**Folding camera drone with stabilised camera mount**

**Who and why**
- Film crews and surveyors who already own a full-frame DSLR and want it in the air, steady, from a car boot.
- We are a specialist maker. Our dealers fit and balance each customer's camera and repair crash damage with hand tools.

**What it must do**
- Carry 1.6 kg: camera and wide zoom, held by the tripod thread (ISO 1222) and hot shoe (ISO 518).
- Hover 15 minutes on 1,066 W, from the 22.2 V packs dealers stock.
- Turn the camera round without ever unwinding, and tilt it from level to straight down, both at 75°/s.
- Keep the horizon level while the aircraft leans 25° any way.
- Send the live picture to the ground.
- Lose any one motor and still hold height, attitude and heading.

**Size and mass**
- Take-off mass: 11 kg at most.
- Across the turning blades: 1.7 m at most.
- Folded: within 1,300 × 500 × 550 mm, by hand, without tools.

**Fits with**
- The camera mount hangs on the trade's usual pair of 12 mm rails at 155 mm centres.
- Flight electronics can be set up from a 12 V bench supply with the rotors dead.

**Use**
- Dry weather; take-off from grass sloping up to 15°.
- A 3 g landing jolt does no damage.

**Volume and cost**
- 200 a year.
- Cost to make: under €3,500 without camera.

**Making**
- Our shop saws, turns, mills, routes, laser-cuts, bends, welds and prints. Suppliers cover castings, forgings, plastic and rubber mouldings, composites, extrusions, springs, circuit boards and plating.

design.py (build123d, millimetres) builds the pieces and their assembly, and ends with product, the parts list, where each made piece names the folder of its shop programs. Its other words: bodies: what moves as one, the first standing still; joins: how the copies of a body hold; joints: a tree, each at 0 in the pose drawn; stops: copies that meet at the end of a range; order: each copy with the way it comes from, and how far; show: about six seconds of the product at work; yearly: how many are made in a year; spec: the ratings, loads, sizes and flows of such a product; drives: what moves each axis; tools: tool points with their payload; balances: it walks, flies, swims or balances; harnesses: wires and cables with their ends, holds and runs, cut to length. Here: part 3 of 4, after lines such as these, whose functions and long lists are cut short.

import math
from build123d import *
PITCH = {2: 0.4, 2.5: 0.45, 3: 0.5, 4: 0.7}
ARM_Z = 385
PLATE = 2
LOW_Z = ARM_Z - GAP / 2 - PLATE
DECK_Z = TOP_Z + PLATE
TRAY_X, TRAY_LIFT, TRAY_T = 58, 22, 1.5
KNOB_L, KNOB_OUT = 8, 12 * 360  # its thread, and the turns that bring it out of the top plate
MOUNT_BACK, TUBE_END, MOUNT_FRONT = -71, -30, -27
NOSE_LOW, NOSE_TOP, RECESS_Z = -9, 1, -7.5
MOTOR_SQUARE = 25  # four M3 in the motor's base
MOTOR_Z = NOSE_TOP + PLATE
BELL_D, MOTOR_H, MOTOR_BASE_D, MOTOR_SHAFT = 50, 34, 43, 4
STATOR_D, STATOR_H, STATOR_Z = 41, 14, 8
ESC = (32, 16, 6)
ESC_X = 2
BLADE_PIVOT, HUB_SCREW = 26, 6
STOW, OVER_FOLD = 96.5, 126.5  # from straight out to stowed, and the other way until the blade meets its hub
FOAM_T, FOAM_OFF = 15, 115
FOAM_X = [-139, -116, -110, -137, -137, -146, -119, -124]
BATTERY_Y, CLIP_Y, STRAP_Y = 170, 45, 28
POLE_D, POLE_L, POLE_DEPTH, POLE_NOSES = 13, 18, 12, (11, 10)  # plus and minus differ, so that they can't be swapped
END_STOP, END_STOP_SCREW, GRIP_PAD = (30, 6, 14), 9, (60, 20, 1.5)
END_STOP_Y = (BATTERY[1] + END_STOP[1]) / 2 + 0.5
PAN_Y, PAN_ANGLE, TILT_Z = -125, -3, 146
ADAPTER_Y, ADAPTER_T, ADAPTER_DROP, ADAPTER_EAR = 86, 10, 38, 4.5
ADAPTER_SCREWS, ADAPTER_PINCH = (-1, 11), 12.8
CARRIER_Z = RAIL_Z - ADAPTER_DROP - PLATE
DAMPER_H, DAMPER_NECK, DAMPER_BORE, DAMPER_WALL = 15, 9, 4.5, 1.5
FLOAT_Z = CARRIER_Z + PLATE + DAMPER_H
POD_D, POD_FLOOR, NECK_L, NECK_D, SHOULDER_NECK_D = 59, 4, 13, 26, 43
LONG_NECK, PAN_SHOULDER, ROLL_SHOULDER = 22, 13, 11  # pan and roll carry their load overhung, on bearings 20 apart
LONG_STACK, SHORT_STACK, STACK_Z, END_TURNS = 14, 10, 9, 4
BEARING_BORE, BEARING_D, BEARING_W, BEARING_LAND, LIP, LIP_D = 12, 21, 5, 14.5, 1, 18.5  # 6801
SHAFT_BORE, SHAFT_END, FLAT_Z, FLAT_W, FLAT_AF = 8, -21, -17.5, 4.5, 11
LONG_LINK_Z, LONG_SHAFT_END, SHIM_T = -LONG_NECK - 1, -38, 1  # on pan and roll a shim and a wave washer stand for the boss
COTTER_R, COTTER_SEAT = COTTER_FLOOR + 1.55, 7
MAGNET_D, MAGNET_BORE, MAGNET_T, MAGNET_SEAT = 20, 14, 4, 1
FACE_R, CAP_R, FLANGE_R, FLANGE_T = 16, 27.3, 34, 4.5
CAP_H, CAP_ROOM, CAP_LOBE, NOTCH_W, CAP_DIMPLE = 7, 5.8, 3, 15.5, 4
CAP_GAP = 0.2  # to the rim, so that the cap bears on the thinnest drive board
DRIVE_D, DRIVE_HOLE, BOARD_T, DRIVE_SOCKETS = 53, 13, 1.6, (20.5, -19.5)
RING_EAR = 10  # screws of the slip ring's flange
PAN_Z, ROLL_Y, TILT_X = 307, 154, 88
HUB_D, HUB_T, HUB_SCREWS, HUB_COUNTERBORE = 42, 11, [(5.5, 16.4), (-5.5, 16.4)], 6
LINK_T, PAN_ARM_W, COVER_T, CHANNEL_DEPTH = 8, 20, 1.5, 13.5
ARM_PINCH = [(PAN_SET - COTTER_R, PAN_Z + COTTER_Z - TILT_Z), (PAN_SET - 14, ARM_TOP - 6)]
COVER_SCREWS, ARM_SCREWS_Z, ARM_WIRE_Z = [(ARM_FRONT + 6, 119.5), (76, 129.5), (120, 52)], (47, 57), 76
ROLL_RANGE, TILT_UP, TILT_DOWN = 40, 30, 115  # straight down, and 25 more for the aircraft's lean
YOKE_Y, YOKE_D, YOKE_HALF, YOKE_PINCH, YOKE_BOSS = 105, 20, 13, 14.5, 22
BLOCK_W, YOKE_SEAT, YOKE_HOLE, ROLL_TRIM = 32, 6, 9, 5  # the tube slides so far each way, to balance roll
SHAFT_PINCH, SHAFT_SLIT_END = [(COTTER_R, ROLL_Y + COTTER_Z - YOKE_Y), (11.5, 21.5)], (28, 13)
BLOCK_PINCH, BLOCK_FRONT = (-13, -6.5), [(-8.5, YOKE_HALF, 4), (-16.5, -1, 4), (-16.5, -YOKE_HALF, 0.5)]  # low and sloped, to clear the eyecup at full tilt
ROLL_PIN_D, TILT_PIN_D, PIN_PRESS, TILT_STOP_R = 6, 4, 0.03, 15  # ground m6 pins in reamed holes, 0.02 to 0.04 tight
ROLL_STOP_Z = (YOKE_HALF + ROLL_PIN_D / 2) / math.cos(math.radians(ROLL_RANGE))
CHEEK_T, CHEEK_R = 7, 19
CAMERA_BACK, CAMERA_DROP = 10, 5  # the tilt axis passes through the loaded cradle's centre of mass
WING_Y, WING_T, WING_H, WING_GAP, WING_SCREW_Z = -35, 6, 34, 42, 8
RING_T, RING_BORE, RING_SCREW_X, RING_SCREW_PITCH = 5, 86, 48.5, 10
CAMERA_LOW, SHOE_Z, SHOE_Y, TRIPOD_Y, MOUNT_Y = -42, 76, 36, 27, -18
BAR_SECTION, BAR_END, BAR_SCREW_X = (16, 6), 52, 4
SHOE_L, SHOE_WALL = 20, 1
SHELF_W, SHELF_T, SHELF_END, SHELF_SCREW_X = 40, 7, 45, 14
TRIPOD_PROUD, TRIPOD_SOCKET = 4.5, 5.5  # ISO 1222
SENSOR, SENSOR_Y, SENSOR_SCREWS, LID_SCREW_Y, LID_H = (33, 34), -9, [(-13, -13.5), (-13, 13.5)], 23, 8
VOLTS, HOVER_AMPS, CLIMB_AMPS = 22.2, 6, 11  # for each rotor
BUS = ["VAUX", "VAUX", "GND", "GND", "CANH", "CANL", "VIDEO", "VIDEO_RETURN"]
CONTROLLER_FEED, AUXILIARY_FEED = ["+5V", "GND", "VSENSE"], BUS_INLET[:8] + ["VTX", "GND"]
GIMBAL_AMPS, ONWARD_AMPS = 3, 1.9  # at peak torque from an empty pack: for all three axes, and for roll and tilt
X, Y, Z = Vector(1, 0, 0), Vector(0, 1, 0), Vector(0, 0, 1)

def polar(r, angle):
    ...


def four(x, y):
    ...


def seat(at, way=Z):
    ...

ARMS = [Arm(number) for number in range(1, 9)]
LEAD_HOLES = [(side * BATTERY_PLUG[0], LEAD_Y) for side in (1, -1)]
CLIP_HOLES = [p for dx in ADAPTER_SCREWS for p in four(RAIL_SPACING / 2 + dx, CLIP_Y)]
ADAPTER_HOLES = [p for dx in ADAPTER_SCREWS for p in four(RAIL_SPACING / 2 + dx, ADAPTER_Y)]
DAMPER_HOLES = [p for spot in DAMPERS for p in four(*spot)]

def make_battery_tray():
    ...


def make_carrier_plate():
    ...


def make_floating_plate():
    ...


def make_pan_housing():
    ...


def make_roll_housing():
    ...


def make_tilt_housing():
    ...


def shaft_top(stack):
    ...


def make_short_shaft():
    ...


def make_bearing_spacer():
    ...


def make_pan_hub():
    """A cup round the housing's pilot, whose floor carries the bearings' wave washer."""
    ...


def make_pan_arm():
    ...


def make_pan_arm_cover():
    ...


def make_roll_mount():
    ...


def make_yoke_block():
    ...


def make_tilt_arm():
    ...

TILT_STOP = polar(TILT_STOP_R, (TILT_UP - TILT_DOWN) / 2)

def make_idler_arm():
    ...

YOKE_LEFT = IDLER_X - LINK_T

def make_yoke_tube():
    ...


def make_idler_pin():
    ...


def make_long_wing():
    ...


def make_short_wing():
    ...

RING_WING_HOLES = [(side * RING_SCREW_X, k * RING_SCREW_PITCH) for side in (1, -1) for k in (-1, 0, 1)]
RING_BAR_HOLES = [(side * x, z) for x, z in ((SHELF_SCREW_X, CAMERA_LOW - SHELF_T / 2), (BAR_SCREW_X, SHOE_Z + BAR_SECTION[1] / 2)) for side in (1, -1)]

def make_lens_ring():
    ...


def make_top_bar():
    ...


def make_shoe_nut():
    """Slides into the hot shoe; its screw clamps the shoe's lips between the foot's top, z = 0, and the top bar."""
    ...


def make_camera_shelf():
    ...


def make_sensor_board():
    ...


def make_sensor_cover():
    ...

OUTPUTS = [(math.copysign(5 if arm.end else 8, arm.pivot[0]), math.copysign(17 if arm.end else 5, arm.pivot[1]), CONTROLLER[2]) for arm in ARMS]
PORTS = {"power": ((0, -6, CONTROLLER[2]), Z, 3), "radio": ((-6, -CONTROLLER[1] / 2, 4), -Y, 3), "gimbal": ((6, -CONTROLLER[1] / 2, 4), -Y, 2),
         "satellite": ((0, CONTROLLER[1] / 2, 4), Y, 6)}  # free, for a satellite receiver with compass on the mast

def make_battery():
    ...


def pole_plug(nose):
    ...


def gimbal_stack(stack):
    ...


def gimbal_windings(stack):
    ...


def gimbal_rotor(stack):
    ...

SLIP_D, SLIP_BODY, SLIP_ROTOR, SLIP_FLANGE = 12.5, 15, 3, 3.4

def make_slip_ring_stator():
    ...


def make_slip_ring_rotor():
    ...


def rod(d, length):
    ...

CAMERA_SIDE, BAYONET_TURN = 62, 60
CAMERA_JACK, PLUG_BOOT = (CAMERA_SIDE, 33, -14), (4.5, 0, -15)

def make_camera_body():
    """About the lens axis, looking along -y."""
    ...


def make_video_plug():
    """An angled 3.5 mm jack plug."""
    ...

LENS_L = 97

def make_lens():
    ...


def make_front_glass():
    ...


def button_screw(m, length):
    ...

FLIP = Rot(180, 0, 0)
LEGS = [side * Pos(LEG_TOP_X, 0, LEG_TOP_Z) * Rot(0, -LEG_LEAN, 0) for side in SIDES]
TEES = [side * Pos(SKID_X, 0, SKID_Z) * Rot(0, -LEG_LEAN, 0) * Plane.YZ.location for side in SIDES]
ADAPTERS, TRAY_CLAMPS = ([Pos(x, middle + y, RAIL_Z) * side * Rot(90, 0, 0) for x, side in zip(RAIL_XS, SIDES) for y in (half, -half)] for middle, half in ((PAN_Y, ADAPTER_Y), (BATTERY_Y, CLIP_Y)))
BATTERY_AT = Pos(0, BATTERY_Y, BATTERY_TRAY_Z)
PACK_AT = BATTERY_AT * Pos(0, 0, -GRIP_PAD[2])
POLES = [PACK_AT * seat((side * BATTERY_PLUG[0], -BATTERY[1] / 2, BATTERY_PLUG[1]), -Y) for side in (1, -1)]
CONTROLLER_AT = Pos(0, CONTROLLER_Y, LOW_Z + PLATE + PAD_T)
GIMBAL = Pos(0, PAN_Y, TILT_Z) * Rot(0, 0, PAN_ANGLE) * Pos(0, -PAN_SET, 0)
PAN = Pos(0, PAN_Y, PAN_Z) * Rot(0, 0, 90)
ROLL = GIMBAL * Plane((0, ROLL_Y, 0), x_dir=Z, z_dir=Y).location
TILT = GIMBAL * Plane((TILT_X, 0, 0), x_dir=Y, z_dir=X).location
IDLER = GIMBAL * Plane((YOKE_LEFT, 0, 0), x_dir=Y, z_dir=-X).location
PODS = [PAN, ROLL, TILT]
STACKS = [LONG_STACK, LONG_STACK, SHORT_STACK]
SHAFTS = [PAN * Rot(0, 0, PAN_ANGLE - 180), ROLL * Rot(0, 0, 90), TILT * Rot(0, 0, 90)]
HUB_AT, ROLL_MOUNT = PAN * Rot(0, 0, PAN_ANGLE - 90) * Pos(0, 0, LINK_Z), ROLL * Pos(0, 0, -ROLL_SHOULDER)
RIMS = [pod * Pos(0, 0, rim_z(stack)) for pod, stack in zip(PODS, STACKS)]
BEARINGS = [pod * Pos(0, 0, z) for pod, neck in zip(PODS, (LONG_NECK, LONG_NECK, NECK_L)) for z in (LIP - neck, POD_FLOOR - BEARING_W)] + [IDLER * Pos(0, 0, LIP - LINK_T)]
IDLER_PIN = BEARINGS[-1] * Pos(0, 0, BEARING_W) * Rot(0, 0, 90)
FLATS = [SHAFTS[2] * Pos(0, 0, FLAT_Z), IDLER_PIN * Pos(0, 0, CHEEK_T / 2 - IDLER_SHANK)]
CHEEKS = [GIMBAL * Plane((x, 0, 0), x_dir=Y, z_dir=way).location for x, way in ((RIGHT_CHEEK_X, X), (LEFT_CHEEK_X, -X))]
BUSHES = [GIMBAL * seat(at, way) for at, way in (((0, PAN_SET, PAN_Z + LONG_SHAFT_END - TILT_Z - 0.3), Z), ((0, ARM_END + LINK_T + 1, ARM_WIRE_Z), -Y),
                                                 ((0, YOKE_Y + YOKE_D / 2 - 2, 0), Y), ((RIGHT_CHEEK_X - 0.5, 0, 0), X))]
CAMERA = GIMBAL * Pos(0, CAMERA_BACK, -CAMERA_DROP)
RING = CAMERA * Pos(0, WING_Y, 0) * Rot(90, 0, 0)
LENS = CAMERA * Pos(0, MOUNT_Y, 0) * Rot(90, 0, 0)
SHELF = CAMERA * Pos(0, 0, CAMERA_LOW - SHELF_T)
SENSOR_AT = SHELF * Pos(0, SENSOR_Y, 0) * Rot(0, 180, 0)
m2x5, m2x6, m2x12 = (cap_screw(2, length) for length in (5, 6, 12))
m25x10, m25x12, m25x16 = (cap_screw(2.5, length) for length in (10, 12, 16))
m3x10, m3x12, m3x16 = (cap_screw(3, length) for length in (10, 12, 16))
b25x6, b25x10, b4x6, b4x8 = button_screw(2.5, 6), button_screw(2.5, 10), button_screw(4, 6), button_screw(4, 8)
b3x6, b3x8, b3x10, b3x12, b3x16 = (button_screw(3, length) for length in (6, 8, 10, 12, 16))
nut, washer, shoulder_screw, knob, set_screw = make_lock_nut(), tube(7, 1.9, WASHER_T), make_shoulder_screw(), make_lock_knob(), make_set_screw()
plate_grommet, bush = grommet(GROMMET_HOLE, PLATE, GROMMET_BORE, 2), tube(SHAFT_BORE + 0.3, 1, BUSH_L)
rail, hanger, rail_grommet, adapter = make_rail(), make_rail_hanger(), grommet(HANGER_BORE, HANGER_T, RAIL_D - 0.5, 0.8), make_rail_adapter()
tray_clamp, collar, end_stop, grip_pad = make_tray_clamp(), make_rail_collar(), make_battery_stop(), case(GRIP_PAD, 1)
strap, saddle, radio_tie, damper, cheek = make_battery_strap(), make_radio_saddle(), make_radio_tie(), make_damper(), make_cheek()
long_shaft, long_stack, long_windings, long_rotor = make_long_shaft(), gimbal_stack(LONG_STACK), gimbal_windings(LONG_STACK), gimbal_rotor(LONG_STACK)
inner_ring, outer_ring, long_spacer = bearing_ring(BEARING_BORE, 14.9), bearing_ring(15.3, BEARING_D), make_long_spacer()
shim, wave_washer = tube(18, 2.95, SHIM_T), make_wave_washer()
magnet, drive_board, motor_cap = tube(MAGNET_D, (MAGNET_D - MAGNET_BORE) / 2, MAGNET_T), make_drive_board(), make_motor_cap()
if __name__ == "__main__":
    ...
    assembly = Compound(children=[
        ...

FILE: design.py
        *[BATTERY_AT * Pos(x, y, 0) * FLIP * b3x8 for x, y in CLIP_HOLES],  # Hanger screw
        BATTERY_AT * make_battery_tray(),  # Battery tray-1
        *[BATTERY_AT * Pos(0, y, 0) * end_stop for y in (END_STOP_Y, -END_STOP_Y)],  # Battery stop
        *[BATTERY_AT * Pos(x, y, PLATE) * b3x8 for x, y in four(END_STOP_SCREW, END_STOP_Y)],  # Battery stop screw
        *[PACK_AT * Pos(0, y, 0) * grip_pad for y in (STRAP_Y, -STRAP_Y)],  # Grip pad
        PACK_AT * make_battery(),  # Battery-1
        POLES[0] * pole_plug(POLE_NOSES[0]),  # Plus plug-1
        POLES[1] * pole_plug(POLE_NOSES[1]),  # Minus plug-1
        *[BATTERY_AT * Pos(0, y, 0) * strap for y in (STRAP_Y, -STRAP_Y)],  # Battery strap
        *[place * adapter for place in ADAPTERS],  # Rail adapter
        *[place * seat((ADAPTER_PINCH, ADAPTER_EAR, 0), Y) * m25x10 for place in ADAPTERS + TRAY_CLAMPS],  # Adapter pinch screw
        Pos(0, PAN_Y, CARRIER_Z) * make_carrier_plate(),  # Carrier plate-1
        *[Pos(x, PAN_Y + y, CARRIER_Z) * FLIP * b3x8 for x, y in ADAPTER_HOLES],  # Carrier screw
        *[Pos(x, PAN_Y + y, FLOAT_Z - DAMPER_H / 2) * damper for x, y in DAMPER_HOLES],  # Damper
        Pos(0, PAN_Y, FLOAT_Z) * make_floating_plate(),  # Floating plate-1

        PAN * make_pan_housing(),  # Pan housing-1
        ROLL * make_roll_housing(),  # Roll housing-1
        TILT * make_tilt_housing(),  # Tilt housing-1
        *[PAN * Pos(*polar(FLANGE_R, angle), FLOAT_Z + PLATE - PAN_Z) * b3x6 for angle in range(45, 360, 90)],  # Flange screw
        *[place * Pos(*polar(FACE_R, angle), -LINK_T) * FLIP * m25x12 for place in (ROLL_MOUNT, TILT) for angle in range(45, 360, 90)],  # Face screw
        *[place * outer_ring for place in BEARINGS],  # Bearing outer ring
        *[place * inner_ring for place in BEARINGS],  # Bearing inner ring
        *[pod * Pos(0, 0, LIP - LONG_NECK + BEARING_W) * long_spacer for pod in PODS[:2]],  # Long spacer
        TILT * Pos(0, 0, LIP - NECK_L + BEARING_W) * make_bearing_spacer(),  # Bearing spacer-1
        *[place * Pos(0, 0, LONG_LINK_Z) * shim for place in SHAFTS[:2]],  # Shim ring
        *[place * Pos(0, 0, LONG_LINK_Z + SHIM_T) * wave_washer for place in SHAFTS[:2]],  # Wave washer
        *[pod * Pos(0, 0, STACK_Z) * long_stack for pod in PODS[:2]],  # Gimbal stator
        *[pod * Pos(0, 0, STACK_Z) * long_windings for pod in PODS[:2]],  # Gimbal windings
        *[place * Pos(0, 0, STACK_Z - 2) * long_rotor for place in SHAFTS[:2]],  # Gimbal rotor
        TILT * Pos(0, 0, STACK_Z) * gimbal_stack(SHORT_STACK),  # Tilt stator-1
        TILT * Pos(0, 0, STACK_Z) * gimbal_windings(SHORT_STACK),  # Tilt windings-1
        SHAFTS[2] * Pos(0, 0, STACK_Z - 2) * gimbal_rotor(SHORT_STACK),  # Tilt rotor-1
        *[place * long_shaft for place in SHAFTS[:2]],  # Long shaft
        SHAFTS[2] * make_short_shaft(),  # Short shaft-1
        *[place * Pos(0, 0, shaft_top(stack) - MAGNET_SEAT) * magnet for place, stack in zip(SHAFTS, STACKS)],  # Encoder magnet
        *[place * drive_board for place in RIMS],  # Drive board
        *[place * Pos(0, 0, CAP_GAP) * motor_cap for place in RIMS],  # Motor cap
        *[place * Pos(*polar(CAP_R, angle), CAP_GAP + CAP_H) * m2x12 for place in RIMS for angle in (60, 180, 300)],  # Cap screw
        RIMS[0] * Pos(0, 0, BOARD_T) * make_slip_ring_stator(),  # Slip ring stator-1
        RIMS[0] * Pos(0, 0, BOARD_T) * make_slip_ring_rotor(),  # Slip ring rotor-1
        *[RIMS[0] * Pos(0, y, 0) * FLIP * m2x5 for y in (RING_EAR, -RING_EAR)],  # Slip ring screw
        *[place * seat(way * (FLAT_AF / 2 + 6), way) * set_screw for place in FLATS for way in (X, -X)],  # Set screw

        HUB_AT * make_pan_hub(),  # Pan hub-1
        *[HUB_AT * Pos(x, y, -HUB_COUNTERBORE) * m25x10 for x, y in HUB_SCREWS],  # Pan hub screw
        GIMBAL * make_pan_arm(),  # Pan arm-1
        *[GIMBAL * seat((-COTTER_SEAT, y, z), -X) * m3x16 for y, z in ARM_PINCH],  # Shaft pinch screw
        *[GIMBAL * seat((x, YOKE_Y + y, -COTTER_SEAT), -Z) * m3x16 for x, y in SHAFT_PINCH],  # Shaft pinch screw
        GIMBAL * Plane.YZ.offset(PAN_ARM_W / 2).location * make_pan_arm_cover(),  # Pan arm cover-1
        *[GIMBAL * seat((PAN_ARM_W / 2 + COVER_T, y, z), X) * b25x6 for y, z in COVER_SCREWS],  # Cover screw
        ROLL_MOUNT * make_roll_mount(),  # Roll mount-1
        *[ROLL_MOUNT * Pos(z, 0, 0) * m3x16 for z in ARM_SCREWS_Z],  # Roll mount screw
        ROLL_MOUNT * Pos(ROLL_STOP_Z, 0, 0) * FLIP * rod(ROLL_PIN_D, 20),  # Roll stop pin-1
        *[place * bush for place in BUSHES],  # Cable bush
        GIMBAL * Pos(0, YOKE_Y, 0) * make_yoke_block(),  # Yoke block-1
        GIMBAL * Plane((YOKE_LEFT, YOKE_Y, 0), x_dir=Y, z_dir=X).location * make_yoke_tube(),  # Yoke tube-1
        TILT * make_tilt_arm(),  # Tilt arm-1
        IDLER * make_idler_arm(),  # Idler arm-1
        GIMBAL * Pos(0, YOKE_Y + BLOCK_PINCH[0], -YOKE_HALF) * FLIP * m3x12,  # Block pinch screw-1
        *[place * seat((YOKE_Y + YOKE_PINCH, YOKE_SEAT, -YOKE_BOSS / 2), Y) * m3x16 for place in (TILT, IDLER)],  # Yoke pinch screw
        IDLER * Pos(*TILT_STOP, 0) * FLIP * rod(TILT_PIN_D, 14),  # Tilt stop pin-1
        IDLER_PIN * make_idler_pin(),  # Idler pin-1
        *[place * cheek for place in CHEEKS],  # Cheek
        *[place * Pos(WING_Y + CAMERA_BACK + WING_T / 2, y, CHEEK_T) * b3x12 for place in CHEEKS for y in (WING_SCREW_Z, -WING_SCREW_Z)],  # Cheek screw
        RING * Pos(WING_GAP, 0, -WING_T / 2) * make_short_wing(),  # Short wing-1
        RING * Rot(0, 0, 180) * Pos(WING_GAP, 0, -WING_T / 2) * make_long_wing(),  # Long wing-1
        RING * make_lens_ring(),  # Lens ring-1
        *[RING * Pos(x, y, RING_T) * b25x10 for x, y in RING_WING_HOLES],  # Ring screw

        *[RING * Pos(x, y, RING_T) * b3x10 for x, y in RING_BAR_HOLES],  # Bar screw
        CAMERA * Pos(0, 0, SHOE_Z) * make_top_bar(),  # Top bar-1
        CAMERA * Pos(0, SHOE_Y, SHOE_Z + BAR_SECTION[1] - 2) * b4x6,  # Shoe screw-1
        CAMERA * Pos(0, SHOE_Y, SHOE_Z - SHOE_WALL) * make_shoe_nut(),  # Shoe nut-1
        SHELF * make_camera_shelf(),  # Camera shelf-1
        SHELF * Pos(0, TRIPOD_Y, 0) * FLIP * button_screw(6.35, SHELF_T + TRIPOD_PROUD),  # Tripod screw-1
        SENSOR_AT * make_sensor_board(),  # Sensor board-1
        SENSOR_AT * make_sensor_cover(),  # Sensor cover-1
        *[SENSOR_AT * Pos(x, y, BOARD_T) * m2x6 for x, y in SENSOR_SCREWS + [(0, LID_SCREW_Y), (0, -LID_SCREW_Y)]],  # Sensor screw
        CAMERA * make_camera_body(),  # Camera body-1
        CAMERA * Pos(CAMERA_JACK) * make_video_plug(),  # Video plug-1
        LENS * make_lens(),  # Lens-1
        LENS * Pos(0, 0, LENS_L - 14) * make_front_glass(),  # Front glass-1
    ])

# ---- Pieces
CARBON, CARBON_GRADE = "phenolic laminate", "T300 carbon in epoxy, 3K twill outside; plates 0/45/90, 45 GPa; tubes roll-wrapped, 70 % along the axis, 90 GPa"
ALLOY, HARD_ALLOY, BRASS, STAINLESS, NYLON = "aluminium 6061-T6", "aluminium 7075-T6", "brass C360", "stainless steel 303", "PA6-GF30"
WEAVE, BLACK, ORANGE, RED = "#303033 plastic", "black anodised", "orange anodised", "red anodised"
MOTOR = "brushless outrunner motor 4114, 320 KV, 25 V 22 A, shaft 4"
LONG_MOTOR = "frameless torque motor 50 x 14, bore 26, 12 ohm gimbal winding, 0.42 N m at 0.9 A"
SHORT_MOTOR = "frameless torque motor 50 x 10, bore 26, 10 ohm gimbal winding, 0.31 N m at 0.9 A"
SLIP_RING = "capsule slip ring 12.5 mm, 8 ways, 2 A"
ZOOM = "wide zoom lens 17-40 mm, EF bayonet"


def made(material, finish, *names, folder=None):
    return {name: {"folder": folder or name.lower().replace(" ", "_"), "material": material, "finish": finish} for name in names}


def standard(size, *names, finish="blackened steel"):
    return {name: {"bought": size, "finish": finish} for name in names}


def unit(name, material, finish, grams, *threads):
    return {"bought": name, "material": material, "finish": finish, "grams": grams, "threads": list(threads)}


def thread(m, at, length, male=False):
    return {"male": male, "d": m, "pitch": PITCH.get(m, 1.27), "from": list(at), "to": [at[0], at[1], at[2] + length]}


PIECES = {
    **made(CARBON, WEAVE, "Lower plate", "Top plate", "End arm tube", "Side arm tube", "Motor plate", "Tie plate", "Leg tube", "Skid tube", "Rail", "Battery tray",
           "Carrier plate", "Floating plate", "Pan arm cover", "Yoke tube"),
    **made(CARBON, "#55555a plastic", "Equipment tray"),
    **made(ALLOY, BLACK, "Hub post", "Mast socket", "Pivot clamp", "Lock clamp", "Motor mount", "Blade holder", "Blade bridge", "Leg bracket", "Leg bulkhead", "Rail hanger",
           "Rail adapter", "Pan housing", "Roll housing", "Tilt housing", "Motor cap", "Pan hub", "Pan arm", "Roll mount", "Yoke block", "Tilt arm", "Idler arm", "Idler pin", "Cheek",
           "Short wing", "Long wing", "Lens ring", "Top bar", "Camera shelf", "Tray clamp", "Battery stop"),
    **made(HARD_ALLOY, "aluminium", "Long shaft", "Short shaft", "Bearing spacer", "Long spacer"),
    **made(ALLOY, ORANGE, "Power frame"),
    **made(ALLOY, ORANGE, "Front motor mount", folder="motor_mount"),
    **made(ALLOY, RED, "Front blade holder", folder="blade_holder"),
    **made(ALLOY, RED, "Front blade bridge", folder="blade_bridge"),
    **made(BRASS, "gold", "Contact pin", "Contact stud"),
    **made(STAINLESS, "stainless steel", "Shoe nut"),
    **made(NYLON, "#333335 plastic", "Propeller blade CCW", "Propeller blade CW"),
    **made(NYLON, "black plastic", "Tee half"),
    **made("PA12", "black plastic", "Sensor cover", "Board cover", "Radio saddle"),
    **made("foam", "black foam", "Foam holder", "Skid sleeve"),
    **made("rubber EPDM", "black rubber", "Skid cap"),
    **made("silicone", "light grey rubber", "Damper"),
    **made("FR4", "#10142a plastic", "Power board"),
    **made("FR4", "green", "Drive board", "Sensor board"),
    # Screws in tapped holes, apart from the camera's two, are set with medium thread-locker against the rotors' shaking.
    **standard("ISO7380 M3x6", "Flange screw"),
    **standard("ISO7380 M3x8", "Post screw", "Tray screw", "Bulkhead screw", "Hanger screw", "Carrier screw", "Battery stop screw"),
    **standard("ISO7380 M3x8", "Holder screw", finish="stainless steel"),
    **standard("ISO7380 M3x10", "Bar screw"),
    **standard("ISO7380 M3x12", "Tee screw", "Cheek screw"),
    **standard("ISO7380 M3x16", "Blade screw"),
    **standard("ISO7380 M2.5x6", "Tie plate screw", "Cover screw", "Power board screw"),
    **standard("ISO7380 M2.5x10", "Ring screw"),
    **standard("ISO7380 M4x6", "Shoe screw"),  # tightened to 0.8 N m; a longer one would reach the shoe's contacts
    **standard("ISO7380 M4x8", "Contact screw"),
    **standard("ISO4762 M2x5", "Slip ring screw", finish="stainless steel"),  # not magnetic, beside the encoder
    **standard("ISO4762 M2x6", "Sensor screw"),
    **standard("ISO4762 M2x12", "Cap screw"),
    **standard("ISO4762 M2.5x10", "Root pinch screw", "Adapter pinch screw", "Pan hub screw"),
    **standard("ISO4762 M2.5x12", "Face screw"),
    **standard("ISO4762 M2.5x16", "Mount pinch screw"),
    **standard("ISO4762 M3x12", "Mast screw", "Motor screw", "Leg pinch screw", "Block pinch screw"),
    **standard("ISO4762 M3x10", "Frame screw", finish="stainless steel"),
    **standard("ISO4762 M3x16", "Roll mount screw", "Yoke pinch screw", "Shaft pinch screw", "Bracket screw"),
    **standard("ISO4026 M3x6", "Set screw"),
    **standard("ISO10511 M3", "Blade nut", "Tee nut"),
    **standard("NYLON M3", "Blade washer", finish="black plastic"),
    **standard("BEARING 6801", "Bearing outer ring", "Bearing inner ring", finish="steel"),
    **dict.fromkeys(("Pivot screw", "Guide screw"), unit("low-head shoulder screw 5 x 2.2, M4", "alloy steel 12.9", "blackened steel", 1.7, thread(4, (0, 0, 0), -6, True))),
    "Roll stop pin": unit("parallel pin ISO 8734, 6 m6 x 20", "bearing steel 100Cr6, hardened", "steel", 4.4),
    "Tilt stop pin": unit("parallel pin ISO 8734, 4 m6 x 14", "bearing steel 100Cr6, hardened", "steel", 1.4),
    "Frame nut": unit("knurled broaching nut M3 for laminates, hole 4.2", "steel", "zinc steel", 0.3, thread(3, (0, 0, 1.5), -3)),
    "Lock knob": unit("wing screw M4 x 8, black nylon head, with captive serrated spring washer", "steel", "black plastic", 2.5, thread(4, (0, 0, 0), -KNOB_L, True)),
    "Tray spacer": unit("round standoff M3 x 22, outside 6, tapped through", "aluminium", BLACK, 1.2, thread(3, (0, 0, 0), TRAY_LIFT)),
    "Front tray strap": unit("hook-and-loop strap 16 x 300", "fabric", "black fabric", 4),
    "Rear tray strap": unit("hook-and-loop strap 16 x 250", "fabric", "black fabric", 4),
    "Battery strap": unit("hook-and-loop strap 16 x 360", "fabric", "black fabric", 5),
    "Radio tie": unit("cable tie 3.6 x 200, nylon, 180 N", "pa66", "black plastic", 0.8) | {"flexible": True},
    "Grip pad": unit("self-adhesive rubber strip 60 x 20 x 1.5", "rubber", "black rubber", 2.2),
    "Rail collar": unit("slit clamp collar 12 x 24 x 8, with its screw", "aluminium", BLACK, 7.5),
    "Shim ring": unit("shim ring DIN 988, 12 x 18 x 1", "steel", "steel", 1.1),
    "Wave washer": unit("narrow wave spring washer 12.2 x 14.8 x 0.2, for 12 mm shaft, free height 1.6, 20 N", "spring steel", "steel", 0.1) | {"flexible": True},
    **dict.fromkeys(("Cable grommet", "Lead grommet"), unit("low rubber grommet, bore 14, groove 18 x 2", "rubber", "black rubber", 1.5)),
    "Pivot grommet": unit("long rubber grommet, bore 6.2, groove 16 x 10", "rubber", "black rubber", 2.7),
    "Mount grommet": unit("low rubber grommet, bore 9, groove 12 x 3", "rubber", "black rubber", 0.5),
    "Cable bush": unit("soft rubber cable bush for an 8 mm hole, wall 1, 12 long", "rubber", "black rubber", 0.3),
    "Rail grommet": unit("rubber grommet for 12 mm rails, groove 16 x 6", "rubber", "black rubber", 1.7),
    "Controller pad": unit("double-sided adhesive foam pad 25 x 40 x 2", "foam", "grey foam", 0.5),
    "Flight controller": unit("flight controller 5 V 2.5 W with gyros, accelerometers, compass, barometer, satellite port, wireless set-up and eight outputs", "ABS", "dark grey plastic", 25),
    "Receiver": unit("radio receiver 2.4 GHz, 5 V 0.3 W, with two whip aerials", "ABS", "black plastic", 9),
    "Video transmitter": unit("video transmitter 5.8 GHz, 7 to 26 V 3 W, finned, with SMA aerial", "aluminium", BLACK, 22),
    "Speed controller": unit("brushless speed controller 25 V 40 A with opto-isolated throttle input, with leads", "FR4", "black plastic", 9),
    "Battery": unit("lithium polymer battery pack 6S 22.2 V 16 Ah, shrouded 8 mm sockets, with protection board and thermistor", "lithium polymer cells", "black plastic", 1950),
    "Plus plug": unit("shrouded anti-spark bullet plug 8 mm, for AWG6, 90 A, 250 A peak", "nylon and gilt copper", "red plastic", 12),
    "Minus plug": unit("shrouded bullet plug 8 mm, for AWG6, 90 A, 250 A peak", "nylon and gilt copper", "black plastic", 11),
    "Motor base": unit(MOTOR, "aluminium 7075", BLACK, 17, *[thread(3, (x, y, 0), 4.5) for x, y in four(MOTOR_SQUARE / 2, MOTOR_SQUARE / 2)]),
    "Motor stator": unit(MOTOR, "copper on silicon steel", "copper", 75),
    "Motor bearing": unit(MOTOR, "bearing steel", "steel", 1),
    "Motor bell": unit(MOTOR, "aluminium and steel", BLACK, 56, *[thread(3, (x, 0, MOTOR_H), -6) for x in (HUB_SCREW, -HUB_SCREW)]),
    "Gimbal stator": unit(LONG_MOTOR, "laminated silicon steel", "steel", 69),
    "Gimbal windings": unit(LONG_MOTOR, "copper, potted", "copper", 43),
    "Gimbal rotor": unit(LONG_MOTOR, "steel ring with neodymium magnets", "nickel", 49),
    "Tilt stator": unit(SHORT_MOTOR, "laminated silicon steel", "steel", 50),
    "Tilt windings": unit(SHORT_MOTOR, "copper, potted", "copper", 38),
    "Tilt rotor": unit(SHORT_MOTOR, "steel ring with neodymium magnets", "nickel", 38),
    "Encoder magnet": unit("ring magnet 20 x 14 x 4, magnetised across", "neodymium", "nickel", 4.8),
    "Slip ring stator": unit(SLIP_RING, "PBT", "black plastic", 5, *[thread(2, (0, y, 0), SLIP_FLANGE) for y in (RING_EAR, -RING_EAR)]),
    "Slip ring rotor": unit(SLIP_RING, "PBT", "black plastic", 2),
    "Tripod screw": unit("camera screw 1/4-20 UNC, 11.5 long, button head", "stainless steel", "stainless steel", 4.3, thread(6.35, (0, 0, 0), -SHELF_T - TRIPOD_PROUD, True)),
    "Camera body": unit("full-frame DSLR camera with its own battery and a plain ISO 518 hot shoe", "magnesium alloy", "#1d1d1f plastic", 950,
                        thread(6.35, (0, TRIPOD_Y, CAMERA_LOW), TRIPOD_SOCKET)),
    "Video plug": unit("angled jack plug 3.5 mm", "PVC", "black plastic", 3),
    "Lens": unit(ZOOM, "aluminium", "#19191b plastic", 420),
    "Front glass": unit(ZOOM, "glass", "#2c2a12 paint", 55),
}


# ---- Bodies, joins and joints
def copies(name, *numbers):
    return [f"{name}-{n}" for n in numbers]


def batch(name, size, number=1):
    """The copies that belong to the n-th of several like groups."""
    return copies(name, *range(size * (number - 1) + 1, size * number + 1))


def point(place, *local):
    return [round(v, 3) for v in (place * Pos(*local or (0, 0, 0))).position]


def along(place, way):
    return [round(v, 6) for v in (place * Pos(way)).position - place.position]


def put(what, way=None, travel=40, **more):
    return {"put": [what] if isinstance(what, str) else what, **({} if way is None else {"from": list(way), "travel": travel}), **more}


def front_or_other(name, n):
    return f"Front {name.lower()}-{n}" if n <= 2 else f"{name}-{n - 2}"


BODIES, JOINS, JOINTS, STOPS, DRIVES, ARM_GROUPS, PROPELLER_STEPS = {"frame": []}, [], [], [], [], [], []
for arm in ARMS:
    n = arm.number
    out, left = Vector(along(arm.tip, X)), Vector(along(arm.tip, Y))
    arm_tube = f"{'End' if arm.end else 'Side'} arm tube-{sum(other.end == arm.end for other in ARMS[:n])}"
    arm_mount, arm_holder, arm_bridge = (front_or_other(name, n) for name in ("Motor mount", "Blade holder", "Blade bridge"))
    blades, washers = batch("Propeller blade CCW" if arm.spin > 0 else "Propeller blade CW", 2, (n + 1) // 2), batch("Blade washer", 4, n)
    motor = [f"Motor base-{n}", f"Motor stator-{n}", *batch("Motor bearing", 2, n)]
    BODIES[f"arm {n}"] = [arm_tube, f"Pivot clamp-{n}", f"Lock clamp-{n}", *batch("Root pinch screw", 2, n), *batch("Pivot screw", 2, n), f"Guide screw-{n}", arm_mount,
                          f"Pivot grommet-{n}", f"Mount grommet-{n}", *batch("Mount pinch screw", 2, n), f"Speed controller-{n}", f"Motor plate-{n}", f"Tie plate-{n}",
                          *batch("Tie plate screw", 2, n), *motor, *batch("Motor screw", 4, n)]
    BODIES[f"knob {n}"], BODIES[f"foam {n}"] = [f"Lock knob-{n}"], [f"Foam holder-{n}"]
    BODIES[f"rotor {n}"] = [f"Motor bell-{n}", arm_holder, arm_bridge, *batch("Holder screw", 2, n), *washers, *batch("Blade screw", 2, n), *batch("Blade nut", 2, n)]
    JOINS += [[name, arm_tube, "clamp"] for name in (f"Pivot clamp-{n}", f"Lock clamp-{n}", arm_mount)]
    JOINS += [[f"Pivot grommet-{n}", f"Pivot clamp-{n}", "snap"], [f"Mount grommet-{n}", arm_mount, "snap"]]
    JOINS.append([f"Speed controller-{n}", arm_mount, "glue"])  # heat-conducting tape, which peels off

    unlocked = {f"lock {n}": KNOB_OUT}
    if not arm.end:  # the end arm beside it folds first
        beside = ARMS[(n - 1 + arm.way) % 8]
        unlocked |= {f"lock {beside.number}": KNOB_OUT, f"fold {beside.number}": arm.way * beside.fold}
    JOINTS += [
        {"name": f"fold {n}", "type": "hinge", "on": "frame", "moves": f"arm {n}", "at": point(arm.root), "axis": [0, 0, 1], "range": sorted((0, arm.way * arm.fold)),
         "after": unlocked, "holds_by": [f"Lock knob-{n}", "Top plate-1"]},
        # The knob is taken right out while the arm folds, and doesn't ride on it
        {"name": f"lock {n}", "type": "screw", "on": f"arm {n}", "moves": f"knob {n}", "at": [*arm.lock, DECK_Z], "axis": [0, 0, 1], "pitch": PITCH[4], "range": [0, KNOB_OUT], "comes_out": True},
        # Once clear of the blades, the holder is opened at its slit and left on the ground
        {"name": f"foam {n}", "type": "slide", "on": f"arm {n}", "moves": f"foam {n}", "at": point(arm.tip, FOAM_X[n - 1], 0, 0), "axis": list(-out), "range": [0, FOAM_OFF], "loose": True},
        {"name": f"rotor {n}", "type": "hinge", "on": f"arm {n}", "moves": f"rotor {n}", "at": point(arm.tip, 0, 0, MOTOR_Z + STATOR_Z), "axis": [0, 0, arm.spin],
         "after": {f"foam {n}": FOAM_OFF, f"blade {n}a": STOW, f"blade {n}b": STOW}},
    ]
    for letter, side, name, friction, place in zip("ab", (-1, 1), blades, washers, arm.blades):
        BODIES[f"blade {n}{letter}"] = [name]
        JOINTS.append({"name": f"blade {n}{letter}", "type": "hinge", "on": f"rotor {n}", "moves": f"blade {n}{letter}", "at": point(place), "axis": [0, 0, side],
                       "range": [0, STOW + OVER_FOLD], "after": {f"foam {n}": FOAM_OFF}, "holds_by": [friction, name]})
    STOPS += [{"joint": f"fold {n}", "at": at, "between": [f"Guide screw-{n}", "Lower plate-1"]} for at in (0, arm.way * arm.fold)]
    DRIVES.append({"joint": f"rotor {n}", "by": [f"Motor stator-{n}", f"Motor bell-{n}"], "rated": 0.45, "peak": 0.58, "speed": 6000 * 6})

    # Lock clamp and motor mount are only nipped up here. Once the hub is closed, guide screw and knob place the clamp, which is tightened through
    # the plate; then the craft is laid on its motors on a surface plate, which sets all eight upright, and the mounts are tightened.
    ARM_GROUPS.append({"group": f"arm {n}", "steps": [
        put(arm_tube), put(f"Lock clamp-{n}", -out, 60), put(f"Pivot clamp-{n}", -out), put(batch("Root pinch screw", 2, n), Z * arm.way), put(f"Pivot grommet-{n}", -out, 20),
        put(arm_mount, out, 60), put(batch("Mount pinch screw", 2, n), left), put(f"Mount grommet-{n}", path=[list(out * 10), [0, 0, 40]]),
        put(f"Speed controller-{n}", Z), put(f"Motor plate-{n}", Z),
        put([*motor, f"Motor bell-{n}"], Z), put(batch("Motor screw", 4, n), -Z), put(f"Tie plate-{n}", -Z), put(batch("Tie plate screw", 2, n), -Z)]})
    PROPELLER_STEPS += [  # stacked on its own screws, from two blades paired within 0.05 g, and balanced before it goes on the motor
        {"group": f"propeller {n}", "steps": [
            put(arm_bridge), put(batch("Blade screw", 2, n), Z), put(washers[2:], -Z), *[put(name, -Z) for name in blades[::arm.spin]], put(washers[:2], -Z),
            put(arm_holder, -Z), put(batch("Blade nut", 2, n), -Z)]},
        put(f"@propeller {n}", Z), put(batch("Holder screw", 2, n), Z),
        put(f"Foam holder-{n}", path=[list(out * -FOAM_OFF), [0, 0, 60]])]


def pod_parts(k):
    """The copies of the k-th gimbal motor that stand still, and those that turn."""
    size = (lambda part: f"Gimbal {part}-{k}") if k < 3 else (lambda part: f"Tilt {part}-1")
    fixed = [("Pan housing-1", "Roll housing-1", "Tilt housing-1")[k - 1], size("stator"), size("windings"), *batch("Bearing outer ring", 2, k),
             f"Long spacer-{k}" if k < 3 else "Bearing spacer-1", f"Drive board-{k}"]
    return fixed, [f"Long shaft-{k}" if k < 3 else "Short shaft-1", size("rotor"), f"Encoder magnet-{k}", *batch("Bearing inner ring", 2, k)]


POD_GROUPS, FIXED, TURNING = [], [], []
for k, (name, pod) in enumerate(zip(("pan", "roll", "tilt"), PODS), 1):
    (shell, stack, coils, outer_a, outer_b, sleeve_ring, board), (axle, rotor, ring_magnet, inner_a, inner_b) = fixed, turning = pod_parts(k)
    FIXED.append(fixed + [f"Motor cap-{k}", *batch("Cap screw", 3, k)])
    TURNING.append(turning + ([f"Wave washer-{k}", f"Shim ring-{k}", *batch("Shaft pinch screw", 2, k)] if k < 3 else batch("Set screw", 4)))
    JOINS += [[stack, shell, "glue"], [rotor, axle, "glue"], [ring_magnet, axle, "glue"], [coils, board, "solder"]]
    # On pan and roll the compound sets after the link has gone on, while the wave washer holds the play out of both bearings.
    JOINS += [[outer_a, shell, "glue"], [outer_b, shell, "glue"], [inner_a, axle, "glue"], [inner_b, axle, "glue"]]  # a retaining compound that a press parts again
    up = Vector(along(pod, Z))
    slip_ring = [{"group": "pan board", "steps": [put(board), put(["Slip ring stator-1", "Slip ring rotor-1"], up), put(batch("Slip ring screw", 2), -up)]}] if k == 1 else []
    POD_GROUPS += [*slip_ring, {"group": f"{name} motor", "steps": [
        put(shell), put([outer_a, inner_a], up, 50), put(sleeve_ring, up, 50), put([outer_b, inner_b], up), put([stack, coils], up),
        put(axle, up, 60), put(rotor, up), put(ring_magnet, up), put("@pan board" if k == 1 else board, up)]}]
    DRIVES.append({"joint": name, "by": [stack, rotor], "rated": 0.42 if k < 3 else 0.31, "peak": 0.6 if k < 3 else 0.45, "speed": 60 if k == 2 else 90})

BODIES["pan link"] = [*TURNING[0], *FIXED[1], "Slip ring rotor-1", "Pan hub-1", *batch("Pan hub screw", 2), "Pan arm-1", "Pan arm cover-1", *batch("Cover screw", 3),
                      "Roll mount-1", *batch("Roll mount screw", 2), "Roll stop pin-1", *batch("Face screw", 4), *batch("Cable bush", 2)]
BODIES["roll yoke"] = [*TURNING[1], *FIXED[2], "Yoke block-1", "Yoke tube-1", "Tilt arm-1", "Idler arm-1", "Block pinch screw-1", *batch("Yoke pinch screw", 2), "Tilt stop pin-1",
                       "Bearing outer ring-7", *batch("Face screw", 4, 2), "Cable bush-3"]
BODIES["cradle"] = [*TURNING[2], "Bearing inner ring-7", "Idler pin-1", *batch("Cheek", 2), *batch("Cheek screw", 4), "Short wing-1", "Long wing-1",
                    "Lens ring-1", *batch("Ring screw", 6), *batch("Bar screw", 4), "Top bar-1", "Shoe screw-1", "Shoe nut-1", "Camera shelf-1", "Tripod screw-1", "Sensor board-1",
                    "Sensor cover-1", *batch("Sensor screw", 4), "Camera body-1", "Video plug-1", "Lens-1", "Front glass-1", "Cable bush-4"]
RIGHT, BACK = Vector(along(GIMBAL, X)), Vector(along(GIMBAL, Y))
JOINTS += [
    {"name": "pan", "type": "hinge", "on": "frame", "moves": "pan link", "at": point(PAN), "axis": [0, 0, 1]},
    {"name": "roll", "type": "hinge", "on": "pan link", "moves": "roll yoke", "at": point(ROLL), "axis": list(BACK), "range": [-ROLL_RANGE, ROLL_RANGE]},
    {"name": "tilt", "type": "hinge", "on": "roll yoke", "moves": "cradle", "at": point(TILT), "axis": list(RIGHT), "range": [-TILT_UP, TILT_DOWN]},
]
STOPS += [{"joint": "roll", "at": at, "between": ["Yoke block-1", "Roll stop pin-1"]} for at in (-ROLL_RANGE, ROLL_RANGE)]
STOPS += [{"joint": "tilt", "at": at, "between": ["Cheek-2", "Tilt stop pin-1"]} for at in (-TILT_UP, TILT_DOWN)]
JOINS += [
    *[["Controller pad-1", name, "glue"] for name in ("Flight controller-1", "Lower plate-1")],  # double-sided tape, which peels off
    *[[name, "Battery tray-1", "glue"] for name in batch("Grip pad", 2)],
    *[[name, "Battery-1", "press"] for name in ("Plus plug-1", "Minus plug-1")],  # held by their contact springs
    *[[name, "Lower plate-1", "snap"] for name in ("Cable grommet-1", *batch("Lead grommet", 2))], *[[name, "Top plate-1", "press"] for name in batch("Frame nut", 4)],
    *[[name, held, "tie"] for name in batch("Battery strap", 2) for held in ("Battery-1", "Battery tray-1")],  # closed by hook and loop
    *[[name, plate, "snap"] for name in batch("Damper", 8) for plate in ("Carrier plate-1", "Floating plate-1")],
    ["Roll stop pin-1", "Roll mount-1", "press"], ["Tilt stop pin-1", "Idler arm-1", "press"],
    *[[name, bore, "press"] for name, bore in zip(batch("Cable bush", 4), ("Long shaft-1", "Roll mount-1", "Long shaft-2", "Short shaft-1"))],
    ["Bearing outer ring-7", "Idler arm-1", "glue"], ["Bearing inner ring-7", "Idler pin-1", "glue"],  # retaining compound
    ["Lens-1", "Camera body-1", "snap"],  # a bayonet with the camera's own lock pin
    ["Video plug-1", "Camera body-1", "press"],  # held by the jack's contact springs
    *[[name, "Yoke tube-1", "clamp"] for name in ("Yoke block-1", "Tilt arm-1", "Idler arm-1")],
]

RAIL_GROUPS, LEG_STEPS = [], []
for k, radio in enumerate(("Video transmitter-1", "Receiver-1"), 1):
    hangers, grommets, adapters, clamps, collars, ties = (batch(name, 2, k) for name in ("Rail hanger", "Rail grommet", "Rail adapter", "Tray clamp", "Rail collar", "Radio tie"))
    halves, sleeves, caps = batch("Tee half", 2, k), batch("Skid sleeve", 2, k), batch("Skid cap", 2, k)
    JOINS += [[ring, eye, "snap"] for ring, eye in zip(grommets, hangers)] + [[ring, f"Rail-{k}", "press"] for ring in grommets] + [[name, f"Rail-{k}", "clamp"] for name in adapters + clamps + collars]
    JOINS += [[radio, f"Radio saddle-{k}", "glue"], *[[name, held, "tie"] for name in ties for held in (radio, f"Leg tube-{k}")]]
    JOINS += [[f"Leg bracket-{k}", f"Leg tube-{k}", "clamp"], *[[half, f"{name} tube-{k}", how] for half in halves for name, how in (("Leg", "clamp"), ("Skid", "glue"))],
              *[[name, f"Skid tube-{k}", "press"] for name in sleeves + caps]]
    RAIL_GROUPS += [{"group": eye, "steps": [put(eye), put(ring, Y, 20)]} for eye, ring in zip(hangers, grommets)]
    RAIL_GROUPS.append({"group": f"rail {k}", "steps": [
        put(f"Rail-{k}"), put(adapters[0], -Y, 200), put("@" + hangers[0], -Y, 140), put(adapters[1], -Y), put(batch("Adapter pinch screw", 2, k), Z),
        *[put(name, Y, 160) for name in (collars[0], "@" + hangers[1], collars[1], *clamps[::-1])], put(batch("Adapter pinch screw", 2, k + 2), Z)]})
    ahead, outward = Vector(along(TEES[k - 1], X)), Vector(along(TEES[k - 1], Z))
    LEG_STEPS += [{"group": f"leg {k}", "steps": [
        put(halves[1]), put(f"Skid tube-{k}", outward), put(f"Leg tube-{k}", outward), put(halves[0], outward), put(batch("Tee screw", 4, k), outward), put(batch("Tee nut", 4, k), -outward),
        put(sleeves[0], ahead, 130), put(sleeves[1], -ahead, 130), put(caps[0], ahead), put(caps[1], -ahead)]},
        put(f"@leg {k}", along(LEGS[k - 1], -Z), 60), put(batch("Leg pinch screw", 2, k), along(LEGS[k - 1], -Y), 20),
        {"group": f"radio {k}", "steps": [put(f"Radio saddle-{k}"), put(radio, Y)]}, put(f"@radio {k}", Y), put(ties, in_place="tied")]

GIMBAL_STEPS = [
    *POD_GROUPS,
    {"group": "pan link", "steps": [
        put("Roll mount-1"), put("@roll motor", BACK), put(batch("Face screw", 4), -BACK), put("Wave washer-2", -BACK), put("Shim ring-2", -BACK), put("Yoke block-1", -BACK),
        put(batch("Shaft pinch screw", 2, 2), -Z), put("Roll stop pin-1", -BACK), put("Pan arm-1", -BACK), put(batch("Roll mount screw", 2), BACK), put("Cable bush-2", BACK),
        put("Pan hub-1", Z), put(batch("Pan hub screw", 2), Z)]},
    {"group": "idler", "steps": [put("Idler arm-1"), put(["Bearing outer ring-7", "Bearing inner ring-7"], -RIGHT), put("Tilt stop pin-1", RIGHT)]},
    {"group": "camera", "steps": [put("Camera body-1"), put("Video plug-1", RIGHT, 20)]},
    {"group": "cradle", "steps": [
        put("Lens ring-1"), put(["Short wing-1", "Long wing-1", "Camera shelf-1"], BACK), put(batch("Ring screw", 6) + batch("Bar screw", 2), -BACK),
        put("Cheek-1", RIGHT), put(batch("Cheek screw", 2), RIGHT), put("Cheek-2", -RIGHT), put(batch("Cheek screw", 2, 2), -RIGHT),
        put("Sensor board-1", -Z), put(batch("Sensor screw", 2), -Z),
        put("@camera", BACK, 100), put("Tripod screw-1", -Z), put("Shoe nut-1", BACK), put("Top bar-1", Z), put(batch("Bar screw", 2, 2), -BACK), put("Shoe screw-1", Z)]},
    {"group": "yoke", "steps": [
        put("Tilt arm-1"), put("@tilt motor", RIGHT), put(batch("Face screw", 4, 2), -RIGHT), put("Cable bush-4", -RIGHT), put("@cradle", -RIGHT),
        put("Set screw-1", Z), put("Set screw-2", -Z), put("Yoke tube-1", -RIGHT), put("Yoke pinch screw-1", Z)]},
    {"group": "gimbal", "steps": [
        put("Floating plate-1"), put("@pan motor", -Z), put(batch("Flange screw", 4), Z), put(batch("Damper", 8), -Z), put("Carrier plate-1", -Z),
        put("Cable bush-1", -Z), put("Wave washer-1", -Z), put("Shim ring-1", -Z), put("@pan link", -Z), put(batch("Shaft pinch screw", 2), -RIGHT),
        put("@yoke", RIGHT, 240), put("Cable bush-3", BACK, 80), put("@idler", -RIGHT),
        put("Idler pin-1", -RIGHT), put("Set screw-3", -Z), put("Set screw-4", Z), put(["Block pinch screw-1", "Yoke pinch screw-2"], -Z),  # the pin lines the idler arm up before it is clamped
        put(["Lens-1", "Front glass-1"], -BACK, 60, turn={"at": point(LENS), "axis": list(-BACK), "angle": BAYONET_TURN}),
        put("Pan arm cover-1", RIGHT, 20), put(batch("Cover screw", 3), RIGHT, 20), put("Sensor cover-1", -Z), put(batch("Sensor screw", 2, 2), -Z),
        *[step for k, way in ((2, BACK), (3, RIGHT), (1, Z)) for step in (put(f"Motor cap-{k}", way), put(batch("Cap screw", 3, k), way))]]},
]
ORDER = [
    put("Lower plate-1"), put(batch("Hub post", 2), Z), put(batch("Post screw", 2), -Z), put(["Cable grommet-1", *batch("Lead grommet", 2)], Z),
    *RAIL_GROUPS, put("@rail 1", -Z), put("@rail 2", -Z), put(batch("Hanger screw", 8), Z),
    *[put(f"Leg bracket-{k}", along(place, -Z)) for k, place in enumerate(LEGS, 1)], put(batch("Leg bulkhead", 2), Z), put(batch("Bracket screw", 8), Z),
    put("Controller pad-1", Z), put("Flight controller-1", Z),
    *[step for group in ARM_GROUPS for step in (group, put("@" + group["group"], Z, 60))],
    put(copies("Pivot screw", *range(1, 17, 2)), -Z, 80), put(batch("Guide screw", 8), -Z, 10),
    {"group": "power hub", "steps": [
        put("Power board-1"), put(["Contact pin-1", "Contact stud-1"], Z), put(batch("Contact screw", 2), -Z), put("Board cover-1", Z), put("Power frame-1", Z), put(batch("Power board screw", 4), -Z)]},
    {"group": "deck", "steps": [put("Top plate-1"), put(batch("Frame nut", 4), -Z), put(batch("Tray spacer", 6), Z), put(batch("Tray screw", 6), -Z)]},
    put("@deck", Z), put(["Post screw-3", *batch("Bulkhead screw", 4), *copies("Pivot screw", *range(2, 17, 2))], Z), put("Mast socket-1", Z), put("Mast screw-1", Z),
    put(batch("Lock knob", 8), Z), put("@power hub", Z), put(batch("Frame screw", 4), Z),
    put(batch("Equipment tray", 2), Z), put(batch("Tray screw", 6, 2), Z), put(["Front tray strap-1", "Rear tray strap-1"], in_place="threaded"),
    *LEG_STEPS, *GIMBAL_STEPS, put("@gimbal", -Z, 60), put(batch("Carrier screw", 8), -Z, 20),
    {"group": "battery tray", "steps": [put("Battery tray-1"), put(batch("Battery stop", 2) + batch("Grip pad", 2), -Z), put(batch("Battery stop screw", 4), Z)]},
    put("@battery tray", -Z), put(batch("Hanger screw", 8, 2), -Z), put("Battery-1", -Z), put(batch("Battery strap", 2), in_place="threaded"),
    *PROPELLER_STEPS, put("Minus plug-1", -Y, 15), put("Plus plug-1", -Y, 15),
]

# VBAT, 19.8 to 25.2 V: battery -> one AWG6 lead for each pole, the plus with an anti-spark plug -> power board; 48 A in hover, 88 A in a long climb, 156 A for seconds.
#   This rail has no fuse, which could stop all rotors in the air; the pack's own protection guards it, and none of it lies bare.
#   Each arm's socket stands behind its own quick 30 A fuse on the power board, so that a short in one arm costs one rotor.
#   Each rotor has a 40 A speed controller under its motor: an AWG16 pair with an XT30 plug and a signal pair through the arm, three AWG18 phases; it senses the rotor by back-EMF.
#   Its throttle input is opto-isolated, so that no motor current returns through the signal pair and the flight controller.
# VEXT: the two gold contacts take a 7 to 25 V ground supply, which runs the avionics for setting up while the rotors are dead. A diode keeps the pack off them, so they are dead when bare.
# +5V, 0.6 A: step-down on the power board, from VBAT or VEXT through a diode and a 1 A fuse -> flight controller, which also reads the battery's voltage -> receiver.
#   The controller's own compass lies beside the battery leads and is switched off at set-up: the gyros hold the heading, or the compass on a satellite mast.
# VTX, behind a 0.5 A fuse: video transmitter.
# VAUX, behind a slow 3 A fuse: inline plug under the hub -> pan board -> slip ring -> roll board -> tilt board -> sensor board.
#   Each gimbal motor is soldered to its drive board (2.5 A bridge), whose Hall sensors read the magnet on its shaft; each board makes its own 3.3 V.
#   A winding takes 0.9 A at 10.8 V rated and 1.3 A at 15.6 V peak. The bridges chop, so that the whole gimbal draws 29 W, 1.5 A, rated and 59 W, 3 A, peak from an empty pack.
# There are no brakes and no stop button: disarming by radio stops the rotors, and pulling either battery plug isolates the pack.
BUS_COLOURS = ["red"] * 4 + ["black"] * 4 + ["white", "blue", "yellow", "brown"]
INLET_AMPS, BUS_AMPS = [GIMBAL_AMPS / 4] * 8 + [0.05] * 4, [ONWARD_AMPS / 2] * 4 + [0.05] * 4
INLET_PINS = [3, 4, 5, 6, 9, 10, 11, 12]


def end(on, by, place, at, out, row, **more):
    return {"on": on, "by": by, "at": point(place, *at), "out": along(place, out), "row": along(place, row), **more}


def port(on, place, socket):
    at, out, pins = socket
    return end(on, f"JST GH {pins}", place, at, out, Y if abs(out.X) else X)


def on_board(board, number, **more):
    return {"board": board, "ref": f"J{number}", **more}


def inline(out, mate):
    """One half of the latching pair that hangs in the open under the hub, where the gimbal parts from it."""
    return {"by": "Micro-Fit 2x6", "at": [0, -30, LOW_Z - 26], "out": list(out), "row": list(Y), "mates": mate, "after": "Carrier screw-1"}


def wire(net, start, finish, gauge, colour, amps):
    return [net, start, finish, f"AWG{gauge} {'PTFE' if gauge == 28 else 'silicone'} {colour}", amps]  # SH and GH contacts take thin insulation only


def braided(*via):
    return {"via": list(via), "cover": "braid"}


def bus(name, after, start, finish, *runs, **holds):
    pins = INLET_PINS if finish.get("board") in batch("Drive board", 3) else range(1, len(BUS) + 1)
    return {"name": name, "after": after, "ends": {"in": start, "out": finish}, "holds": holds, "runs": list(runs),
            "wires": [wire(net, f"in.{k}", f"out.{pin}", 28, "black", amps) for k, (net, pin, amps) in enumerate(zip(BUS, pins, BUS_AMPS), 1)]}


THREADED = {"fitted_in_place": True}  # the plug goes on after the bare leads have been threaded
HARNESSES = []
for arm in ARMS:
    n, tail, mid = arm.number, ESC_X - ESC[0] / 2, RECESS_Z + ESC[2] / 2
    leads = {pin: point(arm.tip, tail, y, mid + z) for pin, y, z in (("1", -2.2, 0.5), ("2", 2.2, 0.5), ("3", 0, 2), ("4", 0, -1))}
    sx, sy = (math.copysign(1, v) for v in arm.pivot)
    signal_way = [90, [sx * 2, sy * 66, ARM_Z + 4], [sx * 2, sy * 48, ARM_Z + 4]] if arm.end else [62]  # between the battery leads and the plugs
    slack = [sx * 24, sy * 62, LOW_Z + 7] if arm.end else [sx * 30, sy * 26, LOW_Z + 7]  # enough to unplug the arm with the power hub lifted
    HARNESSES += [
        {"name": f"Arm {n}", "after": f"@arm {n}",
         "ends": {"esc": end(f"Speed controller-{n}", "lead", arm.tip, (tail, 0, mid + 0.5), -X, Y, pins=leads), "plug": on_board("Power board-1", n, keyed="any socket will do", **THREADED),
                  "output": port("Flight controller-1", CONTROLLER_AT, (OUTPUTS[n - 1], Z, 2)) | {"keyed": "numbered sleeve", **THREADED}},
         "holds": {"pivot": {"by": f"Pivot grommet-{n}", "at": point(arm.root), "along": along(arm.root, -X)}},
         "runs": [braided("esc", arm.length + 1, point(arm.tip, TUBE_END, 0, -1), "pivot"), ["plug", 74, slack, "pivot"], ["pivot", *signal_way, "output"]],
         "wires": [wire("VBAT", "plug.2", "esc.1", 16, "red", CLIMB_AMPS), wire("GND", "plug.1", "esc.2", 16, "black", CLIMB_AMPS),
                   wire(f"THROTTLE{n}", "output.1", "esc.3", 28, "white", 0.01), wire(f"THROTTLE_RETURN{n}", "output.2", "esc.4", 28, "black", 0.01)]},
        {"name": f"Motor {n}", "after": f"Motor screw-{4 * n}",
         "ends": {"motor": end(f"Motor base-{n}", "lead", arm.tip * Rot(0, 0, 115), (MOTOR_BASE_D / 2, 0, MOTOR_Z + 2.7), X, Y, pitch=2.4),
                  "esc": end(f"Speed controller-{n}", "solder", arm.tip, (0, ESC[1] / 2, mid), Y, X, pitch=3)},
         "runs": [["motor", 53, point(arm.tip, -9, 36, -1), point(arm.tip, -1, 22, mid), "esc"]],
         "wires": [wire(f"{phase}{n}", f"esc.{k}", f"motor.{k}", 18, "black", CLIMB_AMPS) for k, phase in enumerate("UVW", 1)]},
    ]
for k, (pole, net, colour, place, (x, y)) in enumerate(zip(("Plus", "Minus"), ("VBAT", "GND"), ("red", "black"), POLES, LEAD_HOLES), 1):
    HARNESSES.append({  # soldered on the bench; lead and plug slide through the grommet when the power hub is lifted
        "name": f"Battery lead {k}", "after": "Power board-1",
        "ends": {"pad": on_board("Power board-1", 8 + k), "pack": end("Battery-1", "bullet", place, (0, 0, POLE_L), Z, X, drawn=f"{pole} plug-1", after=f"{pole} plug-1", amps=90, mm2=14)},
        "runs": [["pad", 118, [x, y, LOW_Z], "pack"]],
        "wires": [wire(net, "pack.1", "pad.1", 6, colour, len(ARMS) * CLIMB_AMPS)]})

RING_TAIL = BOARD_T - SLIP_BODY - SLIP_ROTOR
HARNESSES += [
    {"name": "Controller feed", "after": "Flight controller-1",
     "ends": {"board": on_board("Power board-1", 11), "controller": port("Flight controller-1", CONTROLLER_AT, PORTS["power"])}, "runs": [["board", 62, "controller"]],
     "wires": [wire(net, f"board.{k}", f"controller.{k}", 28, colour, 0.6) for k, (net, colour) in enumerate(zip(CONTROLLER_FEED, ("red", "black", "yellow")), 1)]},
